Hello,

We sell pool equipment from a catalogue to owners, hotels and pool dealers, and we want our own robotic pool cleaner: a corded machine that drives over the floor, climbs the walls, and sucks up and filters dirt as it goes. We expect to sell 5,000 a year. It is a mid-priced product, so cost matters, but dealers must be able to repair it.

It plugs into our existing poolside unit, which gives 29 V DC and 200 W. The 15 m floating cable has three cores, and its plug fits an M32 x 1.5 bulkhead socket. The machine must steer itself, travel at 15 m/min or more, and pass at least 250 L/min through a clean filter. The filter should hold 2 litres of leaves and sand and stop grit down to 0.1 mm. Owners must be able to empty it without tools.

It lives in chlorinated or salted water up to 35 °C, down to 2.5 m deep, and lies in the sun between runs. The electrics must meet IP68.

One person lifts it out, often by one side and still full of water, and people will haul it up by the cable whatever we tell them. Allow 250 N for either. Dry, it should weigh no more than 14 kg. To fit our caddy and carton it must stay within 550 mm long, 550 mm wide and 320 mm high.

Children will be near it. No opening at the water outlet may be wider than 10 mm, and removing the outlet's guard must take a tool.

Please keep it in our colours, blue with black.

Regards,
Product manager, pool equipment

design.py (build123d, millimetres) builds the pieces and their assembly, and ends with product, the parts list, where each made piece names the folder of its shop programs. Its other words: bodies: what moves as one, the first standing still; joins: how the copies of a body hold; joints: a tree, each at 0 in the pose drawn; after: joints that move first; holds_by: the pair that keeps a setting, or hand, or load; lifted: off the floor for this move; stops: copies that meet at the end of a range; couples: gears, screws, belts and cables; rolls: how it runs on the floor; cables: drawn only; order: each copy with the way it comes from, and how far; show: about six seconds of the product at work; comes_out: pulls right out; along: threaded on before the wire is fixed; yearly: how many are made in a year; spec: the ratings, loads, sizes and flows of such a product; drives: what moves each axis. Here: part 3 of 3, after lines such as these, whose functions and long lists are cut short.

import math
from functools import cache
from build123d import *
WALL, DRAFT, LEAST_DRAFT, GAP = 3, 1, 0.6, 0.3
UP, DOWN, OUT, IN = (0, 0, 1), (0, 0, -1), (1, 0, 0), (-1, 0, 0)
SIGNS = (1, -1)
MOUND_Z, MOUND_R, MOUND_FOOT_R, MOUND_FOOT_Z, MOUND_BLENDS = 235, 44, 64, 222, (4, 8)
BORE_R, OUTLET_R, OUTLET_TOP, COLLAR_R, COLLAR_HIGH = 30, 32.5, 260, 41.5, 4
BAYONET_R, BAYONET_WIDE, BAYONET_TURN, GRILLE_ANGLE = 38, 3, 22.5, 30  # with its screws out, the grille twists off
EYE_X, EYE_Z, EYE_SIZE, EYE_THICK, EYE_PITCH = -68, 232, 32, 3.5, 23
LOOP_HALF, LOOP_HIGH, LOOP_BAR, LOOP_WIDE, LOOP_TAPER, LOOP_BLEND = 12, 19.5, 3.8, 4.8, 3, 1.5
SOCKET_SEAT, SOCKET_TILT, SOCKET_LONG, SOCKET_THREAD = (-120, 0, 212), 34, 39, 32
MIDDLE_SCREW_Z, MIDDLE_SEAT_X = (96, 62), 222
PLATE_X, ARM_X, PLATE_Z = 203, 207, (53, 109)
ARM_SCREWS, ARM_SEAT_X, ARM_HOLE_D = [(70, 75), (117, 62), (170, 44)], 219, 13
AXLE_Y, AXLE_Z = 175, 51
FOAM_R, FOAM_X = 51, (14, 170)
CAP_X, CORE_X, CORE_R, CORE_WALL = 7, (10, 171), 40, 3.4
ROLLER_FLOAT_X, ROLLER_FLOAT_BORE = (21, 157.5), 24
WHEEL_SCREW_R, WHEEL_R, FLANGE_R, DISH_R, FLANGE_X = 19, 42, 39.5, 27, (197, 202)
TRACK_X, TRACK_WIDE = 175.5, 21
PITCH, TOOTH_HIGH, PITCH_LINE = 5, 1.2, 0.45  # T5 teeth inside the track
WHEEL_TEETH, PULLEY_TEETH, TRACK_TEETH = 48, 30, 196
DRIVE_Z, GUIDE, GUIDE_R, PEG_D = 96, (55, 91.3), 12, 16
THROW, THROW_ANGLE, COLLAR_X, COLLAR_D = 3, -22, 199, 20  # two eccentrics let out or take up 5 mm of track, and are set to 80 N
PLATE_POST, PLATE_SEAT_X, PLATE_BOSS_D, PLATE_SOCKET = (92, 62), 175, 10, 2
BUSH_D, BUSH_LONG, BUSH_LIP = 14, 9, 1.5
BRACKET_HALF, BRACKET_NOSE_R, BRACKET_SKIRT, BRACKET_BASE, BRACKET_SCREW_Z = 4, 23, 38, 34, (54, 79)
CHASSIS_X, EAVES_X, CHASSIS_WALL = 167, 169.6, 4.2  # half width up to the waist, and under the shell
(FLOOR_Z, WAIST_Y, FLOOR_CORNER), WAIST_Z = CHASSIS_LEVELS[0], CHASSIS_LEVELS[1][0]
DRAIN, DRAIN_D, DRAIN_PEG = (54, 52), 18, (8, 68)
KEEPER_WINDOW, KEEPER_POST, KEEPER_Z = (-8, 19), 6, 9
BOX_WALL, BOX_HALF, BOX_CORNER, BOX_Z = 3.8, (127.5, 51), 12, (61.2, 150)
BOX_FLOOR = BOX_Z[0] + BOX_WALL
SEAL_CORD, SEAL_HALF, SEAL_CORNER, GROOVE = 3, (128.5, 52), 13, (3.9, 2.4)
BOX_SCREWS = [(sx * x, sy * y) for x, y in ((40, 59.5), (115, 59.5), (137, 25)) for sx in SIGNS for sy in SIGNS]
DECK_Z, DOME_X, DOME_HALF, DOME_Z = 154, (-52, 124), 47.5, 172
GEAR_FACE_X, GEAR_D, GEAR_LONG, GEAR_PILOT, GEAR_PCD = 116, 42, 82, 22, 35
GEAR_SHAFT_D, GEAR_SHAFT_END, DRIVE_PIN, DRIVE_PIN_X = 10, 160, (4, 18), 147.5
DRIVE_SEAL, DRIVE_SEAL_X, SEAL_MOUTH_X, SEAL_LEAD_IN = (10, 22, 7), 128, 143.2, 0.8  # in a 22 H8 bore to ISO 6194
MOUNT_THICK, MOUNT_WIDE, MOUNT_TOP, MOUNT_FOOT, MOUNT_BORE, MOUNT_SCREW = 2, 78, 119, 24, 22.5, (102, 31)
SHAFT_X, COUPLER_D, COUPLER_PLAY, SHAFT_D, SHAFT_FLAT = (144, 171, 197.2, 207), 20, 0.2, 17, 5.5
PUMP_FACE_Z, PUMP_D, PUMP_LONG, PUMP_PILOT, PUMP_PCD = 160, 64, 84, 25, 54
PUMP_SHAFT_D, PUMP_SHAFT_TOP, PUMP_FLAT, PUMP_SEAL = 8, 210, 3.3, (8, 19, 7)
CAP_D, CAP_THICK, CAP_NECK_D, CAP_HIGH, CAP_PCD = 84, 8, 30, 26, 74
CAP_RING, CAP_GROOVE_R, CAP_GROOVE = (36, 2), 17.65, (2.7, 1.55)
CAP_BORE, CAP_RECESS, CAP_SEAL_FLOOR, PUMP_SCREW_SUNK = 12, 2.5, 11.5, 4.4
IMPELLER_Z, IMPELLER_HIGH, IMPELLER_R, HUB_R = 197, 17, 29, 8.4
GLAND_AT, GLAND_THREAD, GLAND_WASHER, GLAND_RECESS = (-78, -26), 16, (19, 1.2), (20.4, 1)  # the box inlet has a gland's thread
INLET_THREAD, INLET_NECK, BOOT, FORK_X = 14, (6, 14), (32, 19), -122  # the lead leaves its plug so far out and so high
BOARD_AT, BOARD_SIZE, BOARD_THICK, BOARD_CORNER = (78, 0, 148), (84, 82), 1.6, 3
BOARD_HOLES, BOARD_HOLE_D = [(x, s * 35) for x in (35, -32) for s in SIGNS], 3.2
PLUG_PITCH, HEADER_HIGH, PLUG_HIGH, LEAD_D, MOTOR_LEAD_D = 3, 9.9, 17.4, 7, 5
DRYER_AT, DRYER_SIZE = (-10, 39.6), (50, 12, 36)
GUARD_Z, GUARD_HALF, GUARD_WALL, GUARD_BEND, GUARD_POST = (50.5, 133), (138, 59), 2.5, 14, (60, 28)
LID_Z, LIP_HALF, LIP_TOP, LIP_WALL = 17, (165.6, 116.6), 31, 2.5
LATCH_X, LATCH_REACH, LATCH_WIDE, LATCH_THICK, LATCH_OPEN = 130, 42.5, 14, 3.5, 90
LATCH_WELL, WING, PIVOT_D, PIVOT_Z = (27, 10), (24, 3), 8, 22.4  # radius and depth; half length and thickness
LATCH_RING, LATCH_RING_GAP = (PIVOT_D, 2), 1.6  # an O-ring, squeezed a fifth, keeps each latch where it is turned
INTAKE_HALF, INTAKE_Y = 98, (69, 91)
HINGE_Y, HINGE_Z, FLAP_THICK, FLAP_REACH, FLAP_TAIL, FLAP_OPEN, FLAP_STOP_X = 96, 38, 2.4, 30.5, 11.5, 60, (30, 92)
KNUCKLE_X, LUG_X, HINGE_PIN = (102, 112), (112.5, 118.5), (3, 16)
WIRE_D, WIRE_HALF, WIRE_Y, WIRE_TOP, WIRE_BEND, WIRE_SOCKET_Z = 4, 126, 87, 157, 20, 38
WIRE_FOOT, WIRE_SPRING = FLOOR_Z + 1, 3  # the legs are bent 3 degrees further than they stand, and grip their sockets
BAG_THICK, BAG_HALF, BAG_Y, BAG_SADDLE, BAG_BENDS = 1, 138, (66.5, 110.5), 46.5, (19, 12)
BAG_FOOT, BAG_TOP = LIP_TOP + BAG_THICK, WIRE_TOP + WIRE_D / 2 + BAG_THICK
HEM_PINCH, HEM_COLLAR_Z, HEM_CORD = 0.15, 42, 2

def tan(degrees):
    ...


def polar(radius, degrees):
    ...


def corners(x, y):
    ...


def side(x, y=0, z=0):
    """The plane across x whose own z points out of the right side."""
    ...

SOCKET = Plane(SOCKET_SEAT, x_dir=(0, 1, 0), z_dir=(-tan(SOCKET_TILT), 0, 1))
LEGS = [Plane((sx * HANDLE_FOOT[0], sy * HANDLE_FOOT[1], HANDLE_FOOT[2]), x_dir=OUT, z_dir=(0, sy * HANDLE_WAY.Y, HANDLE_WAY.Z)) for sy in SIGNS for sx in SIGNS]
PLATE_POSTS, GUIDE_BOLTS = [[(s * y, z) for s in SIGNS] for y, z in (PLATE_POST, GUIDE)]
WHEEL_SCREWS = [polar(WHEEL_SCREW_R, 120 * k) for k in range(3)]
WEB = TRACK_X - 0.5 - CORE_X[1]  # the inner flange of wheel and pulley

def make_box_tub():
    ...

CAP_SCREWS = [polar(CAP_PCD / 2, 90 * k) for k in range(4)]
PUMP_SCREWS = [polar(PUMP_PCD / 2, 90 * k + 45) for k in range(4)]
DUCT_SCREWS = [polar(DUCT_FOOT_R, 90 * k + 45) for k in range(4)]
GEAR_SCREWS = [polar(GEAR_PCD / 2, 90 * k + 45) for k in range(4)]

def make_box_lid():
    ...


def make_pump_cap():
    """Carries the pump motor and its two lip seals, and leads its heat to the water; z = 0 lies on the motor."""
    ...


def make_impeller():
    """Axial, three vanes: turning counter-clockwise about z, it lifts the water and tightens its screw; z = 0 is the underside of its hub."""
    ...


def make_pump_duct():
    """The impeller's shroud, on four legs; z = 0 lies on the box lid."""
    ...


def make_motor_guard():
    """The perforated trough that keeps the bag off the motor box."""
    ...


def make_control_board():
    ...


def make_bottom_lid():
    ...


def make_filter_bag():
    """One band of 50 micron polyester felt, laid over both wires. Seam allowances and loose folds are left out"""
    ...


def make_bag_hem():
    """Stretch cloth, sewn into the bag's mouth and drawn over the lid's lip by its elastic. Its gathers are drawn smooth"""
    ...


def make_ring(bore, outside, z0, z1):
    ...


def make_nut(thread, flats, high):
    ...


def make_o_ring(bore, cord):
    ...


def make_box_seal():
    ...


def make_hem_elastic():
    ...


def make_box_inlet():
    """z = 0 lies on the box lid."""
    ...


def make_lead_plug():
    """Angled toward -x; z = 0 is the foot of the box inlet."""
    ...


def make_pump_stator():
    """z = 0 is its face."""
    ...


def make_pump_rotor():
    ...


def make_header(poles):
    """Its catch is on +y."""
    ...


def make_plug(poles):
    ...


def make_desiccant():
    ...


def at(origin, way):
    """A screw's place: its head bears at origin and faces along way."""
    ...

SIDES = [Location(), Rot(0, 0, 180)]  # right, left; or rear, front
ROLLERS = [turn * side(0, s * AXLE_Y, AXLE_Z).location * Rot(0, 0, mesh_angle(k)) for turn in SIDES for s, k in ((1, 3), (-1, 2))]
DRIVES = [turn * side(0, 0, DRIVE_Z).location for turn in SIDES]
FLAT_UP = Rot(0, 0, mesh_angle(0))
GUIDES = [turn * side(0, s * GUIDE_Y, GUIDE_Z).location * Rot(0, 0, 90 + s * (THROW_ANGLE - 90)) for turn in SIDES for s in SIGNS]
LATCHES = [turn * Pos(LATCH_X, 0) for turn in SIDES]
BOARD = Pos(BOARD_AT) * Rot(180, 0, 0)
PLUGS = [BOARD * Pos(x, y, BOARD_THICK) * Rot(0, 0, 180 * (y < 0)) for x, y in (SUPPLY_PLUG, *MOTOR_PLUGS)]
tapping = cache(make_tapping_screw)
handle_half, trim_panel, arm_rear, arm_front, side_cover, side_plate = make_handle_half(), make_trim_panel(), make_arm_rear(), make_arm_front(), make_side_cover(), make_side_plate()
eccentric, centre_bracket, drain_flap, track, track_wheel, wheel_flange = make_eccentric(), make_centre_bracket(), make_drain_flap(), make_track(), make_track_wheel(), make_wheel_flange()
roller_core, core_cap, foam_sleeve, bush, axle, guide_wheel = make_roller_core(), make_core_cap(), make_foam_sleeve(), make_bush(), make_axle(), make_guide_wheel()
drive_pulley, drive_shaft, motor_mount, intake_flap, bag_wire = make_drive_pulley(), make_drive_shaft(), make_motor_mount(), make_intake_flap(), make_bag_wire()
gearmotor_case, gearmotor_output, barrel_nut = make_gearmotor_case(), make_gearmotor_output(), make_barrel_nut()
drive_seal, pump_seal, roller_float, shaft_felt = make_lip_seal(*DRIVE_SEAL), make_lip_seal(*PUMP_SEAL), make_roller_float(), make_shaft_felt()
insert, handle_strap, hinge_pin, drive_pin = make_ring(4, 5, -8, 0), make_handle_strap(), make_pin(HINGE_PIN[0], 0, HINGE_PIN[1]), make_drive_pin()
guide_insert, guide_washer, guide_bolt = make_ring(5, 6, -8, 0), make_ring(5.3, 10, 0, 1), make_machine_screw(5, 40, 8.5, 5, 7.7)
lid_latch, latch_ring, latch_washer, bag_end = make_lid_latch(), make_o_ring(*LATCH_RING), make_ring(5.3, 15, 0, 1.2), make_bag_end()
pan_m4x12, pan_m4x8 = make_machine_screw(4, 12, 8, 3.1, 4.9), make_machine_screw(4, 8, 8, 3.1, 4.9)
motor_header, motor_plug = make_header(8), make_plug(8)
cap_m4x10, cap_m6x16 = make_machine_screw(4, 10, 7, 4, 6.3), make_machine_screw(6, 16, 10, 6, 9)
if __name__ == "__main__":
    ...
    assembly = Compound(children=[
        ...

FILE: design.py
        *[turn * at((MIDDLE_SEAT_X + 2, 0, z), OUT) * tapping(2.9, 9.5) for turn in SIDES for z in MIDDLE_SCREW_Z],  # Cover middle screw
        *[turn * arm_rear for turn in SIDES],  # Right-hand arm
        *[turn * arm_front for turn in SIDES],  # Left-hand arm
        *[turn * at((ARM_SEAT_X + 2.5, s * y, z), OUT) * tapping(3.5, 13) for turn in SIDES for s in SIGNS for y, z in ARM_SCREWS],  # Arm screw
        *[turn * side_plate for turn in SIDES],  # Side plate
        *[turn * at((PLATE_SEAT_X + WALL, *p), OUT) * tapping(4.2, 13) for turn in SIDES for p in PLATE_POSTS],  # Plate screw
        *[turn * side(CHASSIS_X, s * DRAIN[0], DRAIN[1]).location * drain_flap for turn in SIDES for s in SIGNS],  # Drain flap
        *[turn * centre_bracket for turn in SIDES],  # Centre bracket
        *[turn * at((0, WAIST_Y - CHASSIS_WALL + (WAIST_Z - z) * tan(LEAST_DRAFT), z), (0, -1, 0)) * tapping(3.5, 13) for turn in SIDES for z in BRACKET_SCREW_Z],  # Bracket screw
        *[side(0, s * AXLE_Y, AXLE_Z).location * axle for s in SIGNS],  # Axle
        *[place * Pos(0, 0, FOAM_X[0]) * foam_sleeve for place in ROLLERS],  # Foam sleeve
        *[place * Pos(0, 0, CORE_X[0]) * roller_core for place in ROLLERS],  # Roller core
        *[place * Pos(0, 0, ROLLER_FLOAT_X[0]) * roller_float for place in ROLLERS],  # Roller float
        *[place * Pos(0, 0, CAP_X) * core_cap for place in ROLLERS],  # Core cap
        *[place * bush for place in [r * Pos(0, 0, CAP_X) for r in ROLLERS] + [d * Pos(0, 0, SHAFT_X[2] + GAP + BUSH_LIP) for d in DRIVES]],  # Bush
        *[place * Pos(0, 0, CORE_X[1]) * track_wheel for place in ROLLERS],  # Track wheel
        *[place * Pos(0, 0, FLANGE_X[0]) * wheel_flange for place in ROLLERS],  # Wheel flange
        *[place * Pos(*p, CORE_X[1] + WEB + 2) * tapping(3.5, 16) for place in ROLLERS for p in WHEEL_SCREWS],  # Wheel screw
        *[turn * side(TRACK_X).location * track for turn in SIDES],  # Track
        *[place * Pos(0, 0, PLATE_SEAT_X + GAP) * guide_wheel for place in GUIDES],  # Guide wheel
        *[place * Pos(0, 0, PLATE_SEAT_X) * eccentric for place in GUIDES],  # Eccentric
        *[place * Pos(-THROW, 0, PLATE_SEAT_X) * guide_insert for place in GUIDES],  # Guide insert
        *[place * Pos(-THROW, 0, ARM_X) * guide_washer for place in GUIDES],  # Guide washer
        *[place * Pos(-THROW, 0, ARM_X + 1) * guide_bolt for place in GUIDES],  # Guide bolt
        *[place * FLAT_UP * Pos(0, 0, SHAFT_X[1]) * drive_pulley for place in DRIVES],  # Drive pulley
        *[place * FLAT_UP * Pos(0, 0, SHAFT_X[0]) * drive_shaft for place in DRIVES],  # Drive shaft
        *[place * FLAT_UP * at((-DRIVE_PIN[1] / 2, 0, DRIVE_PIN_X), OUT) * drive_pin for place in DRIVES],  # Drive pin
        Location() * make_box_tub(),  # Box tub-1
        *[Pos(*p, BOX_Z[1]) * insert for p in BOX_SCREWS],  # Insert
        *[place * Pos(0, 0, DRIVE_SEAL_X + k * DRIVE_SEAL[2]) * drive_seal for place in DRIVES for k in range(2)],  # Drive seal
        *[place * Pos(0, 0, GEAR_FACE_X) * gearmotor_case for place in DRIVES],  # Gearmotor case
        *[place * FLAT_UP * Pos(0, 0, GEAR_FACE_X) * gearmotor_output for place in DRIVES],  # Gearmotor output
        *[turn * motor_mount for turn in SIDES],  # Motor mount

        *[place * Pos(*p, GEAR_FACE_X + MOUNT_THICK) * pan_m4x8 for place in DRIVES for p in GEAR_SCREWS],  # Gearmotor screw
        *[Pos(*p, BOX_FLOOR + MOUNT_THICK) * tapping(3.5, 9.5) for p in corners(*MOUNT_SCREW)],  # Mount screw
        Pos(*DRYER_AT, BOX_FLOOR) * make_desiccant(),  # Desiccant-1
        Pos(0, 0, BOX_Z[1] - GROOVE[1] / 2) * make_box_seal(),  # Box seal-1
        Location() * make_box_lid(),  # Box lid-1
        *[Pos(*p, DECK_Z) * pan_m4x12 for p in BOX_SCREWS],  # Box screw
        Pos(*GLAND_AT, DECK_Z - GLAND_RECESS[1] / 2) * make_ring(GLAND_THREAD, GLAND_WASHER[0], -GLAND_WASHER[1] / 2, GLAND_WASHER[1] / 2),  # Gland washer-1
        Pos(*GLAND_AT, DECK_Z) * make_box_inlet(),  # Box inlet-1
        Pos(*GLAND_AT, DECK_Z) * make_lead_plug(),  # Lead plug-1
        at((*GLAND_AT, BOX_Z[1]), DOWN) * make_nut(GLAND_THREAD, 20, 3.5),  # Gland nut-1
        Pos(0, 0, PUMP_FACE_Z) * make_pump_stator(),  # Pump stator-1
        Pos(0, 0, PUMP_FACE_Z) * make_pump_rotor(),  # Pump rotor-1
        Pos(0, 0, PUMP_FACE_Z) * make_pump_cap(),  # Pump cap-1
        *[Pos(0, 0, PUMP_FACE_Z + CAP_SEAL_FLOOR + k * PUMP_SEAL[2]) * pump_seal for k in range(2)],  # Pump seal
        Pos(0, 0, PUMP_FACE_Z + CAP_THICK - CAP_GROOVE[1] / 2) * make_o_ring(*CAP_RING),  # Cap ring-1
        *[Pos(*p, PUMP_FACE_Z + CAP_THICK - PUMP_SCREW_SUNK) * cap_m4x10 for p in PUMP_SCREWS],  # Pump screw
        *[at((*p, PUMP_FACE_Z), DOWN) * tapping(4.2, 19) for p in CAP_SCREWS],  # Cap screw
        BOARD * make_control_board(),  # Control board-1
        PLUGS[0] * make_header(4),  # Supply header-1
        PLUGS[0] * make_plug(4),  # Supply plug-1
        *[place * motor_header for place in PLUGS[1:]],  # Motor header
        *[place * motor_plug for place in PLUGS[1:]],  # Motor plug
        *[BOARD * Pos(*p, BOARD_THICK) * tapping(2.9, 9.5) for p in BOARD_HOLES],  # Board screw
        Pos(0, 0, IMPELLER_Z) * make_impeller(),  # Impeller-1
        Pos(0, 0, IMPELLER_Z + IMPELLER_HIGH) * pan_m4x12,  # Impeller screw-1
        Pos(0, 0, DOME_Z) * make_pump_duct(),  # Pump duct-1
        *[Pos(*p, DOME_Z + 3) * tapping(3.5, 13) for p in DUCT_SCREWS],  # Duct screw
        Location() * make_motor_guard(),  # Motor guard-1
        *[at((*p, GUARD_Z[0]), DOWN) * tapping(3.5, 9.5) for p in corners(*GUARD_POST)],  # Guard screw
        Location() * make_bottom_lid(),  # Bottom lid-1
        *[place * Pos(0, 0, LID_Z) * lid_latch for place in LATCHES],  # Lid latch
        *[place * Pos(0, 0, PIVOT_Z + LATCH_RING_GAP / 2) * latch_ring for place in LATCHES],  # Latch ring
        *[place * at((0, 0, PIVOT_Z), DOWN) * latch_washer for place in LATCHES],  # Latch washer
        *[place * at((0, 0, PIVOT_Z - 1.2), DOWN) * tapping(4.2, 13) for place in LATCHES],  # Latch screw
        *[turn * Pos(0, HINGE_Y, HINGE_Z) * intake_flap for turn in SIDES],  # Intake flap
        *[turn * at((s * (KNUCKLE_X[1] - 7), HINGE_Y, HINGE_Z), (s, 0, 0)) * hinge_pin for turn in SIDES for s in SIGNS],  # Hinge pin
        *[turn * Pos(0, WIRE_Y, WIRE_FOOT) * bag_wire for turn in SIDES],  # Bag wire
        Location() * make_filter_bag(),  # Filter bag-1
        *[turn * side(BAG_HALF).location * bag_end for turn in SIDES],  # Bag end
        Location() * make_bag_hem(),  # Bag hem-1
        Pos(0, 0, FLOOR_Z + HEM_CORD) * make_hem_elastic(),  # Hem elastic-1
    ])


def made(folder, material, finish, **more):
    return {"folder": folder, "material": material, "finish": finish, **more}


def stainless(name, **more):
    return {"bought": name, "material": "stainless steel 316", "finish": "stainless steel", **more}


def connector(name, grams):
    return {"bought": f"Micro-Fit 3.0 keyed {name}, 8.5 A", "material": "PA6", "finish": BLACK, "grams": grams}


def lead(d, points):
    """A cable through points, each with its direction."""
    return {"d": d, "finish": "black rubber", "through": [["frame", list(point), list(way)] for point, way in points]}


def cable(d, start, points, plug):
    """From its start, past points, up into one of the board's plugs."""
    return lead(d, [start, *points, ((PLUGS[plug] * Pos(0, 0, PLUG_HIGH)).position, UP)])


def service_loop(x, y_from, y_to):
    """One upright turn in a gearmotor's lead, so that the lid can be lifted off before the plug is pulled."""
    turn = [(polar(16, angle), polar(1, angle + 90)) for angle in (-90, 0, 90, 180, 270)]
    return [((x + p[0], y_from + (y_to - y_from) * k / 4, 92 + p[1]), (way[0], (y_to - y_from) / 100, way[1])) for k, (p, way) in enumerate(turn)]


def thread(male, d, pitch, start, end):
    return {"male": male, "d": d, "pitch": pitch, "from": list(start), "to": list(end)}


def copies(piece, first, last):
    return [f"{piece}-{k}" for k in range(first, last + 1)]


def put(names, way=None, travel=40, **more):
    step = {"put": [names] if isinstance(names, str) else names, **more}
    return {**step, "from": list(way), "travel": travel} if way else step


def hinge(name, place, axis=OUT, on="frame", **more):
    return {"name": name, "type": "hinge", "on": on, "moves": name, "at": list(place), "axis": list(axis), **more}


BLUE, BLACK, WHITE = "#0a84f0 plastic", "#252527 plastic", "white plastic"
GEARMOTOR = "brushless DC motor 42 mm, 24 V 20 W, geared 36:1 to 83 rpm, Hall sensors, 22 mm bearing nose, stainless shaft with a cross hole"
PUMP_MOTOR = "brushless motor 64 mm, 24 V 80 W, 2800 rpm, Hall sensors, stainless shaft in two 608 bearings"
ROLLER_NAMES = ["right rear roller", "right front roller", "left front roller", "left rear roller"]
GUIDE_NAMES = ["right rear guide", "right front guide", "left front guide", "left rear guide"]
DRIVE_NAMES, FLAP_NAMES, LATCH_NAMES = ["right drive", "left drive"], ["rear flap", "front flap"], ["right latch", "left latch"]


def roller_steps(k):
    """One roller is built aside, and slid onto its axle."""
    out, back = (OUT, IN) if k < 3 else (IN, OUT)
    return [{"group": f"roller {k}", "steps": [
        put(f"Roller core-{k}"), put(f"Roller float-{k}", back, 155), put(f"Core cap-{k}", back), put(f"Bush-{k}", back), put(f"Foam sleeve-{k}", out, 170),
        put(f"Track wheel-{k}", out), put(f"Wheel flange-{k}", out), put(copies("Wheel screw", 3 * k - 2, 3 * k), out, 50)]},
        put(f"@roller {k}", out, 220)]


def guide_steps(k):
    """A guide wheel on its eccentric is pushed down into the slack track, between the chassis and the side plate."""
    (out, hand), back = corners(1, 1)[k - 1], IN if k < 3 else OUT
    return [{"group": f"guide {k}", "steps": [put(f"Eccentric-{k}"), put(f"Guide wheel-{k}", back)]},
            put(f"@guide {k}", path=[[0, 27 * out * hand, 42], [50 * out, 0, 0]]), put(f"Guide washer-{k}", (out, 0, 0)), put(f"Guide bolt-{k}", (out, 0, 0), 50)]


def side_steps(k):
    """The drive of one side, its side plate, arms and cover."""
    out, back = (OUT, IN) if k == 1 else (IN, OUT)
    return [put(f"Drive pulley-{k}", out), put(copies("Drain flap", 2 * k - 1, 2 * k), out),
            put(f"Track-{k}", in_place="wound"),  # it is endless, and 35 mm slack as it is laid over the wheels' flanges
            {"group": f"side plate {k}", "steps": [put(f"Side plate-{k}"), put(f"Bush-{4 + k}", back)]},
            put(f"@side plate {k}", out, 50), put(copies("Plate screw", 2 * k - 1, 2 * k), out, 50), *guide_steps(2 * k - 1), *guide_steps(2 * k),
            put([f"Right-hand arm-{k}", f"Left-hand arm-{k}"], out), put(copies("Arm screw", 6 * k - 5, 6 * k), out),
            put(f"Side cover-{k}", out, 70), put(copies("Cover screw", 7 * k - 6, 7 * k) + copies("Cover middle screw", 2 * k - 1, 2 * k), out, 60)]


def gearmotor_steps(k):
    out, back = (1, -1) if k == 1 else (-1, 1)
    return [{"group": f"gearmotor {k}", "steps": [
        put([f"Gearmotor case-{k}", f"Gearmotor output-{k}"]), put(f"Motor mount-{k}", (out, 0, 0), 60), put(copies("Gearmotor screw", 4 * k - 3, 4 * k), (out, 0, 0))]},
        put(f"@gearmotor {k}", path=[[42 * back, 0, 0], [0, 0, 100]])]


def handle_steps(k):
    leg = LEGS[2 * k - 2]
    across = leg.x_dir.cross(leg.z_dir)
    return [{"group": f"handle {k}", "steps": [put(f"Handle half-{2 * k}"), put(copies("Barrel nut", 2 * k - 1, 2 * k), across), put(f"Handle half-{2 * k - 1}", across)]},
            put(f"@handle {k}", leg.z_dir, 50), put(copies("Handle strap", 2 * k - 1, 2 * k), -leg.z_dir), put(copies("Handle bolt", 2 * k - 1, 2 * k), -leg.z_dir)]


product = {
    "name": "Robotic pool cleaner",
    "yearly": 5000,
    "pieces": {
        "Chassis": made("chassis", "PBT-GF30", BLUE),
        "Top shell": made("top_shell", "ASA", BLUE),
        "Handle half": made("handle_half", "ASA", BLUE),
        "Handle strap": made("handle_strap", "stainless steel 316", "stainless steel"),
        "Trim panel": made("trim_panel", "ASA", BLACK),
        "Outlet grille": made("outlet_grille", "ASA", BLACK),
        "Eye plate": made("eye_plate", "PBT-GF30", WHITE),
        "Side cover": made("side_cover", "ASA", BLACK),
        "Right-hand arm": made("arm_rear", "ASA", BLACK),
        "Left-hand arm": made("arm_front", "ASA", BLACK),
        "Side plate": made("side_plate", "PBT-GF30", BLACK),  # it does not swell, so the track keeps its tension
        "Centre bracket": made("centre_bracket", "PA6-GF30", BLACK),
        "Drain flap": made("drain_flap", "silicone", "clear"),
        "Axle": made("axle", "stainless steel 316", "stainless steel"),
        "Foam sleeve": made("foam_sleeve", "foam", "#6c6c71 foam"),  # open-cell PVA sponge that soaks full
        "Roller core": made("roller_core", "PVC", BLACK),
        "Roller float": made("roller_float", "foam", "white foam"),  # rigid closed-cell foam that takes up no water
        "Core cap": made("core_cap", "PVC", BLACK),
        "Bush": made("bush", "acetal (POM)", BLACK),
        "Track wheel": made("track_wheel", "acetal (POM)", WHITE),
        "Wheel flange": made("wheel_flange", "acetal (POM)", WHITE),
        "Guide wheel": made("guide_wheel", "acetal (POM)", WHITE),
        "Eccentric": made("eccentric", "stainless steel 316", "stainless steel"),
        "Drive pulley": made("drive_pulley", "acetal (POM)", WHITE),
        "Drive shaft": made("drive_shaft", "stainless steel 316", "stainless steel"),
        "Box tub": made("box_tub", "PBT-GF30", BLACK),
        "Box lid": made("box_lid", "PBT-GF30", BLACK),
        "Motor mount": made("motor_mount", "galvanised steel DX51D", "zinc steel"),
        "Pump cap": made("pump_cap", "aluminium 6061-T6", "anodised aluminium"),
        "Control board": made("control_board", "FR4", "green"),
        "Impeller": made("impeller", "PA6-GF30", BLACK),
        "Pump duct": made("pump_duct", "ABS", BLACK),
        "Motor guard": made("motor_guard", "PP", WHITE),
        "Bottom lid": made("bottom_lid", "ABS", BLACK),
        "Lid latch": made("lid_latch", "acetal (POM)", WHITE),
        "Intake flap": made("intake_flap", "PVC", "grey plastic"),
        "Bag wire": made("bag_wire", "stainless steel 316", "stainless steel", flexible=True),
        "Filter bag": made("filter_bag", "felt", "white felt"),
        "Bag end": made("bag_end", "felt", "white felt"),
        "Bag hem": made("bag_hem", "fabric", "white fabric"),
        "Shaft felt": made("shaft_felt", "felt", "white felt"),
        "Hem elastic": {"bought": "elastic cord 2 mm, EPDM core, polyester braid", "material": "rubber EPDM", "finish": "white", "grams": 4},
        "Shell seal": {"bought": "self-adhesive EPDM sponge strip 3 x 3", "material": "foam", "finish": "black foam", "grams": 2},
        "Track": {"bought": f"endless timing belt {TRACK_WIDE} T5 / {TRACK_TEETH * PITCH}, polyurethane with aramid cords and a cleated back", "material": "TPU", "finish": "#eeb060 plastic", "grams": 95},
        "Gearmotor case": {"bought": GEARMOTOR, "material": "steel", "finish": "zinc steel", "grams": 680, "threads": [thread(False, 4, 0.7, (*p, 0), (*p, -9)) for p in GEAR_SCREWS]},
        "Gearmotor output": stainless(GEARMOTOR, grams=60),
        "Pump stator": {"bought": PUMP_MOTOR, "material": "aluminium", "finish": "aluminium", "grams": 1050, "threads": [thread(False, 4, 0.7, (*p, 0), (*p, -10)) for p in PUMP_SCREWS]},
        "Pump rotor": stainless(PUMP_MOTOR, grams=300, threads=[thread(False, 4, 0.7, (0, 0, PUMP_SHAFT_TOP - PUMP_FACE_Z), (0, 0, PUMP_SHAFT_TOP - PUMP_FACE_Z - 11))]),
        "Drive seal": {"bought": "twin-lip shaft seal 10 x 22 x 7, NBR, stainless spring", "material": "rubber NBR", "finish": "black rubber", "grams": 4},
        "Pump seal": {"bought": "twin-lip shaft seal 8 x 19 x 7, NBR, stainless spring", "material": "rubber NBR", "finish": "black rubber", "grams": 3},
        "Box seal": {"bought": "O-ring 220 x 3, NBR 70", "material": "rubber NBR", "finish": "black rubber", "grams": 6},
        "Cap ring": {"bought": "ORING 36x2", "material": "rubber NBR"},
        "Cable socket": {"bought": "IP68 bulkhead DC power socket M32, 3 poles, 48 V 16 A, with its lead moulded on", "material": "PA6", "finish": BLACK, "grams": 45, "threads": [thread(True, SOCKET_THREAD, 1.5, (0, 0, 22), (0, 0, -WALL))]},
        "Socket nut": {"bought": "nylon lock nut M32 x 1.5", "material": "PA6", "finish": BLACK, "grams": 6, "threads": [thread(False, SOCKET_THREAD, 1.5, (0, 0, 0), (0, 0, 8))]},
        "Box inlet": {"bought": "IP68 DC power inlet M16, 3 poles, 48 V 16 A, with its lead", "material": "PA6", "finish": BLACK, "grams": 12,
                      "threads": [thread(True, GLAND_THREAD, 1.5, (0, 0, 0), (0, 0, -8)), thread(True, INLET_THREAD, 1, (0, 0, INLET_NECK[1]), (0, 0, INLET_NECK[0] - 1))]},
        "Lead plug": {"bought": "IP68 angled plug with a locking ring, 3 poles, 48 V 16 A, moulded on the socket's lead", "material": "PA6", "finish": BLACK, "grams": 12,
                      "threads": [thread(False, INLET_THREAD, 1, (0, 0, INLET_NECK[0]), (0, 0, INLET_NECK[1]))]},
        "Gland washer": {"bought": "gland sealing washer M16, 16 x 19 x 1.2, NBR", "material": "rubber NBR", "finish": "black rubber", "grams": 0.1},
        "Gland nut": {"bought": "brass gland lock nut M16 x 1.5", "material": "brass", "finish": "nickel", "grams": 4, "threads": [thread(False, GLAND_THREAD, 1.5, (0, 0, 0), (0, 0, 3.5))]},
        "Supply header": connector("header 43045-0412, 4 poles", 1),
        "Supply plug": connector("plug 43025-0400, 4 poles", 1),
        "Motor header": connector("header 43045-0812, 8 poles", 2),
        "Motor plug": connector("plug 43025-0800, 8 poles", 2),
        "Desiccant": {"bought": "silica gel pack 20 g", "material": "paper", "finish": "white", "grams": 20},
        "Barrel nut": stainless("barrel nut M6, 10 x 20", grams=10, threads=[thread(False, 6, 1, (0, 0, -5), (0, 0, 5))]),
        "Insert": {"bought": "INSERT M4x8"},
        "Guide insert": stainless("INSERT M5x8"),
        "Guide washer": stainless("ISO7089 M5"),
        "Latch ring": {"bought": "ORING 8x2", "material": "rubber EPDM"},
        "Latch washer": stainless("large washer ISO 7093 M5, 5.3 x 15 x 1.2", grams=1.5),
        "Drive pin": stainless("slotted spring pin ISO 8752, 4 x 18", grams=1.1),
        "Hinge pin": stainless("hinge pin 3 x 16, one end knurled, for plastics", grams=1),
        # These six metric screws come with a thread-locking patch that is not drawn
        "Handle bolt": stainless("ISO4762 M6x16"),
        "Guide bolt": stainless("ISO4762 M5x40"),
        "Box screw": stainless("ISO7045 M4x12"),
        "Impeller screw": stainless("ISO7045 M4x12"),
        "Gearmotor screw": stainless("ISO7045 M4x8"),
        "Pump screw": stainless("ISO4762 M4x10"),
        **{name: stainless("TAPPING 2.2x9.5") for name in ("Eye screw", "Grille screw")},
        **{name: stainless("TAPPING 2.9x9.5") for name in ("Trim screw", "Cover middle screw", "Board screw")},
        **{name: stainless("TAPPING 3.5x9.5") for name in ("Mount screw", "Guard screw")},
        **{name: stainless("TAPPING 3.5x13") for name in ("Cover screw", "Arm screw", "Bracket screw", "Duct screw")},
        "Wheel screw": stainless("TAPPING 3.5x16"),
        **{name: stainless("TAPPING 4.2x13") for name in ("Plate screw", "Latch screw")},
        "Tower screw": stainless("TAPPING 4.2x16"),
        "Cap screw": stainless("TAPPING 4.2x19"),
    },
    "bodies": {
        "frame": ["Chassis-1"],
        **{name: [f"{piece}-{k}" for piece in ("Gearmotor output", "Drive pin", "Drive shaft", "Drive pulley")] for k, name in enumerate(DRIVE_NAMES, 1)},
        **{name: [f"{piece}-{k}" for piece in ("Roller core", "Roller float", "Foam sleeve", "Core cap", "Bush", "Track wheel", "Wheel flange")] + copies("Wheel screw", 3 * k - 2, 3 * k) for k, name in enumerate(ROLLER_NAMES, 1)},
        **{name: [f"Guide wheel-{k}"] for k, name in enumerate(GUIDE_NAMES, 1)},
        "impeller": ["Pump rotor-1", "Impeller-1", "Impeller screw-1"],
        "filter": ["Bottom lid-1", "Filter bag-1", "Bag hem-1", "Hem elastic-1", *copies("Hinge pin", 1, 4),
                   *[name for piece in ("Bag end", "Bag wire", "Latch ring", "Latch washer", "Latch screw") for name in copies(piece, 1, 2)]],
        **{name: [f"Intake flap-{k}"] for k, name in enumerate(FLAP_NAMES, 1)},
        **{name: [f"Lid latch-{k}"] for k, name in enumerate(LATCH_NAMES, 1)},
    },
    "joins": [
        *[[f"Handle half-{k}", f"Handle half-{k + 1}", "glue"] for k in (1, 3)],  # solvent cement; each handle is then tested under water
        *[[f"Core cap-{k}", f"Roller core-{k}", "glue"] for k in range(1, 5)],  # solvent cement
        *[[f"{foam}-{k}", f"Roller core-{k}", "press"] for foam in ("Foam sleeve", "Roller float") for k in range(1, 5)],
        *[[name, "Box tub-1", "press"] for name in copies("Insert", 1, 12)],  # knurled, and pressed in hot so that the plastic flows round them
        *[[name, "Chassis-1", "press"] for name in copies("Guide insert", 1, 4)],  # likewise
        *[[name, "Box tub-1", "press"] for name in copies("Drive seal", 1, 4)],
        *[[f"Drive pin-{k}", f"Gearmotor output-{k}", "press"] for k in (1, 2)],
        *[[name, "Pump cap-1", "press"] for name in copies("Pump seal", 1, 2)],
        *[[name, "Chassis-1", "snap"] for name in copies("Drain flap", 1, 4)],
        *[[name, "Bottom lid-1", "press"] for name in copies("Hinge pin", 1, 4)],  # the knurl, 0.15 proud, is drawn smooth
        *[[name, "Bottom lid-1", "clamp"] for name in copies("Bag wire", 1, 2)],  # the sprung legs press against their sockets, and pull out by hand
        ["Outlet grille-1", "Top shell-1", "snap"],  # a bayonet; only its detents snap
        *[[name, "Control board-1", "solder"] for name in ["Supply header-1"] + copies("Motor header", 1, 3)],
        ["Supply plug-1", "Supply header-1", "snap"],
        *[[f"Motor plug-{k}", f"Motor header-{k}", "snap"] for k in range(1, 4)],
        ["Shell seal-1", "Chassis-1", "glue"],
        *[[name, "Chassis-1", "glue"] for name in copies("Shaft felt", 1, 2)],
        ["Desiccant-1", "Box tub-1", "glue"],  # a pad of double-sided tape, so that it can be changed
        *[[name, "Filter bag-1", "sew"] for name in ["Bag hem-1"] + copies("Bag end", 1, 2)],
        *[[name, "Bag hem-1", "sew"] for name in ["Hem elastic-1"] + copies("Bag end", 1, 2)],
    ],
    "joints": [
        *[hinge(name, (s * TRACK_X, 0, DRIVE_Z)) for name, s in zip(DRIVE_NAMES, SIGNS)],
        *[hinge(name, (place * Pos(0, 0, TRACK_X)).position) for name, place in zip(ROLLER_NAMES, ROLLERS)],
        *[hinge(name, (place * Pos(0, 0, TRACK_X)).position) for name, place in zip(GUIDE_NAMES, GUIDES)],
        hinge("impeller", (0, 0, IMPELLER_Z), UP),
        {"name": "filter", "type": "slide", "on": "frame", "moves": "filter", "at": [0, 0, FLOOR_Z], "axis": list(DOWN), "range": [0, BAG_TOP - KEEPER_Z], "comes_out": True, "lifted": True,
         "after": {name: LATCH_OPEN for name in LATCH_NAMES}, "holds_by": ["Lid latch-1", "Chassis-1"]},
        *[hinge(name, (s * LATCH_X, 0, LID_Z), UP, "filter", range=[0, LATCH_OPEN], holds_by=[f"Latch ring-{k}", f"Lid latch-{k}"]) for k, (name, s) in enumerate(zip(LATCH_NAMES, SIGNS), 1)],
        *[hinge(name, (0, s * HINGE_Y, HINGE_Z), (-s, 0, 0), "filter", range=[0, FLAP_OPEN], holds_by="load") for name, s in zip(FLAP_NAMES, SIGNS)],
    ],
    "stops": [
        {"joint": "filter", "at": 0, "between": ["Bottom lid-1", "Chassis-1"]},
        *[{"joint": name, "at": angle, "between": [f"Lid latch-{k}", "Bottom lid-1"]} for k, name in enumerate(LATCH_NAMES, 1) for angle in (0, LATCH_OPEN)],
        *[{"joint": name, "at": angle, "between": [f"Intake flap-{k}", "Bottom lid-1"]} for k, name in enumerate(FLAP_NAMES, 1) for angle in (0, FLAP_OPEN)],
    ],
    "couples": [
        *[{"follows": name, "drive": DRIVE_NAMES[k // 2], "between": [f"Track wheel-{k + 1}", f"Drive pulley-{k // 2 + 1}"], "belt": f"Track-{k // 2 + 1}"} for k, name in enumerate(ROLLER_NAMES)],
        *[{"follows": name, "drive": DRIVE_NAMES[k // 2], "between": [f"Guide wheel-{k + 1}", f"Drive pulley-{k // 2 + 1}"], "belt": f"Track-{k // 2 + 1}", "crossed": True} for k, name in enumerate(GUIDE_NAMES)],
    ],
    "drives": [
        *[{"joint": name, "by": [f"Gearmotor case-{k}", f"Gearmotor output-{k}"], "rated": 1.8, "peak": 3.6, "speed": 500} for k, name in enumerate(DRIVE_NAMES, 1)],
        {"joint": "impeller", "by": ["Pump stator-1", "Pump rotor-1"], "rated": 0.27, "peak": 0.5, "speed": 16800},
    ],
    "rolls": {"along": [0, -1, 0], "wheels": [[name, f"Foam sleeve-{k}"] for k, name in enumerate(ROLLER_NAMES, 1)], "driven_by": "right front roller"},
    # Rails: 29 V, 6.9 A from the poolside unit, through socket, lead (plus, minus, data), box inlet, supply plug and a 7 A fuse to three DRV8316 bridges;
    # 5 V, 0.2 A from the board's step-down converter for the Hall sensors, and from it 3.3 V for the controller and the tilt sensor.
    # Right and left gearmotor (0.9 A, peak 1.8 A) and pump (4.1 A, limited to 6 A): one bridge and one 8-core lead each, three phases and five Hall wires.
    # The bridges give the 24 V motors at most 83% of the supply, limit their current, and brake by shorting the phases.
    # The controller holds the pump to 4.1 A while either drive draws more than 0.9 A, so that the three motors draw at most 187 W.
    # The poolside unit with its switch, which cuts the 29 V and with it all drives, and the floating cable are separate goods
    "cables": [
        lead(LEAD_D, [(SOCKET.offset(-14).origin, -SOCKET.z_dir), ((-92, 16, 178), (0.5, 0.8, -0.3)), ((-102, 54, 172), (-0.85, 0.5, 0)), ((-142, 36, 171), (-0.45, -0.9, 0)),
                      ((-148, -2, 173), (0, -1, 0)), *[((x, GLAND_AT[1], DECK_Z + BOOT[1]), OUT) for x in (FORK_X - 2, GLAND_AT[0] - BOOT[0])]]),
        cable(LEAD_D, ((*GLAND_AT, DECK_Z - 8), DOWN), [((-50, -37, 117), (1, -0.15, -0.2)), ((0, -39.5, 109), (1, 0, -0.15)), ((36, -38, 104), (1, 0.1, 0))], 0),
        cable(MOTOR_LEAD_D, ((44, GEAR_D / 2, DRIVE_Z), (0, 1, 0)), [((60, 40, 86), (1, 0.1, -0.6)), *service_loop(84, 42, 31)], 1),
        cable(MOTOR_LEAD_D, ((-44, -GEAR_D / 2, DRIVE_Z), (0, -1, 0)), [((-26, -39, 92), (1, 0, -0.2)), ((20, -40, 84), (1, 0, -0.15)), *service_loop(84, -42, -31)], 2),
        cable(MOTOR_LEAD_D, ((*polar(PUMP_D / 2, 50), 84), (*polar(1, 50), 0)), [((39, 35, 101), (0.45, 0, 0.9)), ((53, 34, 114), (0.8, 0, 0.5))], 3),
    ],
    # The motors are plugged in as the box lid comes down, and the socket's lead is plugged to the box and laid in its fork as the shell comes down.
    # The steps below list the plugs without their leads
    "order": [
        {"group": "lid", "steps": [
            {"group": "pump", "steps": [put("Pump cap-1"), put("Pump seal-1", UP), put("Pump seal-2", UP), put(["Pump stator-1", "Pump rotor-1"], DOWN, 70), put(copies("Pump screw", 1, 4), UP), put("Cap ring-1", UP, 60)]},
            {"group": "board", "steps": [put("Control board-1"), put(["Supply header-1"] + copies("Motor header", 1, 3), DOWN)]},
            put("Box lid-1"), put("@pump", DOWN, 70), put(copies("Cap screw", 1, 4), DOWN, 100), put("Gland washer-1", UP), put("Box inlet-1", UP), put("Gland nut-1", DOWN),
            put("@board", DOWN, 90), put(copies("Board screw", 1, 4), DOWN), put(["Supply plug-1"] + copies("Motor plug", 1, 3), DOWN)]},
        {"group": "motor box", "steps": [
            put("Box tub-1"), put(copies("Insert", 1, 12), UP), *gearmotor_steps(1), *gearmotor_steps(2), put(copies("Mount screw", 1, 4), UP, 100),
            put("Drive seal-1", OUT), put("Drive seal-2", OUT), put("Drive seal-3", IN), put("Drive seal-4", IN), put(copies("Drive pin", 1, 2), DOWN), put("Desiccant-1", UP, 100), put("Box seal-1", UP),
            put("@lid", UP, 100), put(copies("Box screw", 1, 12), UP), put("Impeller-1", UP), put("Impeller screw-1", UP), put("Pump duct-1", UP, 60), put(copies("Duct screw", 1, 4), UP, 80)]},
        {"group": "shell", "steps": [
            put("Top shell-1"), put(["Eye plate-1", "Trim panel-1", "Trim panel-2"], UP), put(copies("Trim screw", 1, 4), DOWN), put(copies("Eye screw", 1, 4), UP),
            put("Cable socket-1", -SOCKET.z_dir, 60), put("Socket nut-1", SOCKET.z_dir, 50), *handle_steps(1), *handle_steps(2)]},
        {"group": "bag", "steps": [put("Bag hem-1"), put("Hem elastic-1", in_place="threaded"), put("Filter bag-1", UP), put("Bag end-1", OUT), put("Bag end-2", IN)]},
        {"group": "filter", "steps": [
            put("Bottom lid-1"), put(copies("Intake flap", 1, 2), UP), put(["Hinge pin-1", "Hinge pin-4"], OUT, 17), put(["Hinge pin-2", "Hinge pin-3"], IN, 17),
            put(copies("Bag wire", 1, 2), UP), put("@bag", UP, 150)]},
        put("Chassis-1"), put(copies("Guide insert", 1, 2), OUT), put(copies("Guide insert", 3, 4), IN),
        put("Centre bracket-1", (0, 1, 0)), put("Centre bracket-2", (0, -1, 0)), put(copies("Bracket screw", 1, 2), (0, -1, 0)), put(copies("Bracket screw", 3, 4), (0, 1, 0)),
        put("@motor box", UP, 170), put(copies("Tower screw", 1, 4), DOWN, 130),
        put("Drive shaft-1", OUT, 70), put("Drive shaft-2", IN, 70), put("Shaft felt-1", OUT), put("Shaft felt-2", IN),
        put("Motor guard-1", DOWN, 130), put(copies("Guard screw", 1, 4), DOWN),
        put("Shell seal-1", UP, 100), put("Lead plug-1", UP), put("@shell", UP, 120), put(copies("Tower screw", 5, 8), DOWN, 160),
        put("Outlet grille-1", UP, turn={"at": [0, 0, MOUND_Z], "axis": list(UP), "angle": -BAYONET_TURN}), put(copies("Grille screw", 1, 2), UP),
        put(copies("Axle", 1, 2), OUT, 230), *[step for k in range(1, 5) for step in roller_steps(k)],
        *side_steps(1), *side_steps(2), put("@filter", DOWN, 155),
        *[put(f"Lid latch-{k}", DOWN, turn={"at": [s * LATCH_X, 0, LID_Z], "axis": list(UP), "angle": LATCH_OPEN}) for k, s in enumerate(SIGNS, 1)],
        *[put(copies(piece, 1, 2), DOWN) for piece in ("Latch ring", "Latch washer", "Latch screw")],
    ],
    "show": [
        {"move": {"impeller": 1080, "rear flap": 45, "front flap": 45}, "seconds": 1},
        {"move": {"impeller": 4320, "right drive": 720, "left drive": 720}, "seconds": 2, "steady": True},
        {"move": {"impeller": 7560, "right drive": 0, "left drive": 0}, "seconds": 2, "steady": True},
        {"move": {"impeller": 8640, "rear flap": 0, "front flap": 0}, "seconds": 1},
    ],
    "spec": {
        "grams": 12500, "size": [462, 456, None], "volts": 29, "watts": 200, "ip": 68,
        # Lifted by one handle, or hauled by the cable's eye, with the water that has not yet drained; that water on the lid; the tracks at the gearmotors' peak
        "loads": [{"on": "Handle half-1", "newtons": 250, "way": list(UP)}, {"on": "Eye plate-1", "newtons": 250, "way": list(UP), "at": [EYE_X, 0, EYE_Z + LOOP_HIGH - LOOP_BAR]},
                  {"on": "Bottom lid-1", "newtons": 100, "way": list(DOWN)}, *[{"joint": name, "newton_metres": 3.6} for name in DRIVE_NAMES]],
        "flows": [{"of": "water", "bar": 0.1, "in": [0, sum(INTAKE_Y) / 2, FLOOR_Z], "out": [*polar(BORE_R - 13, 15), OUTLET_TOP - 2], "open": {name: FLAP_OPEN for name in FLAP_NAMES}}],
    },
}
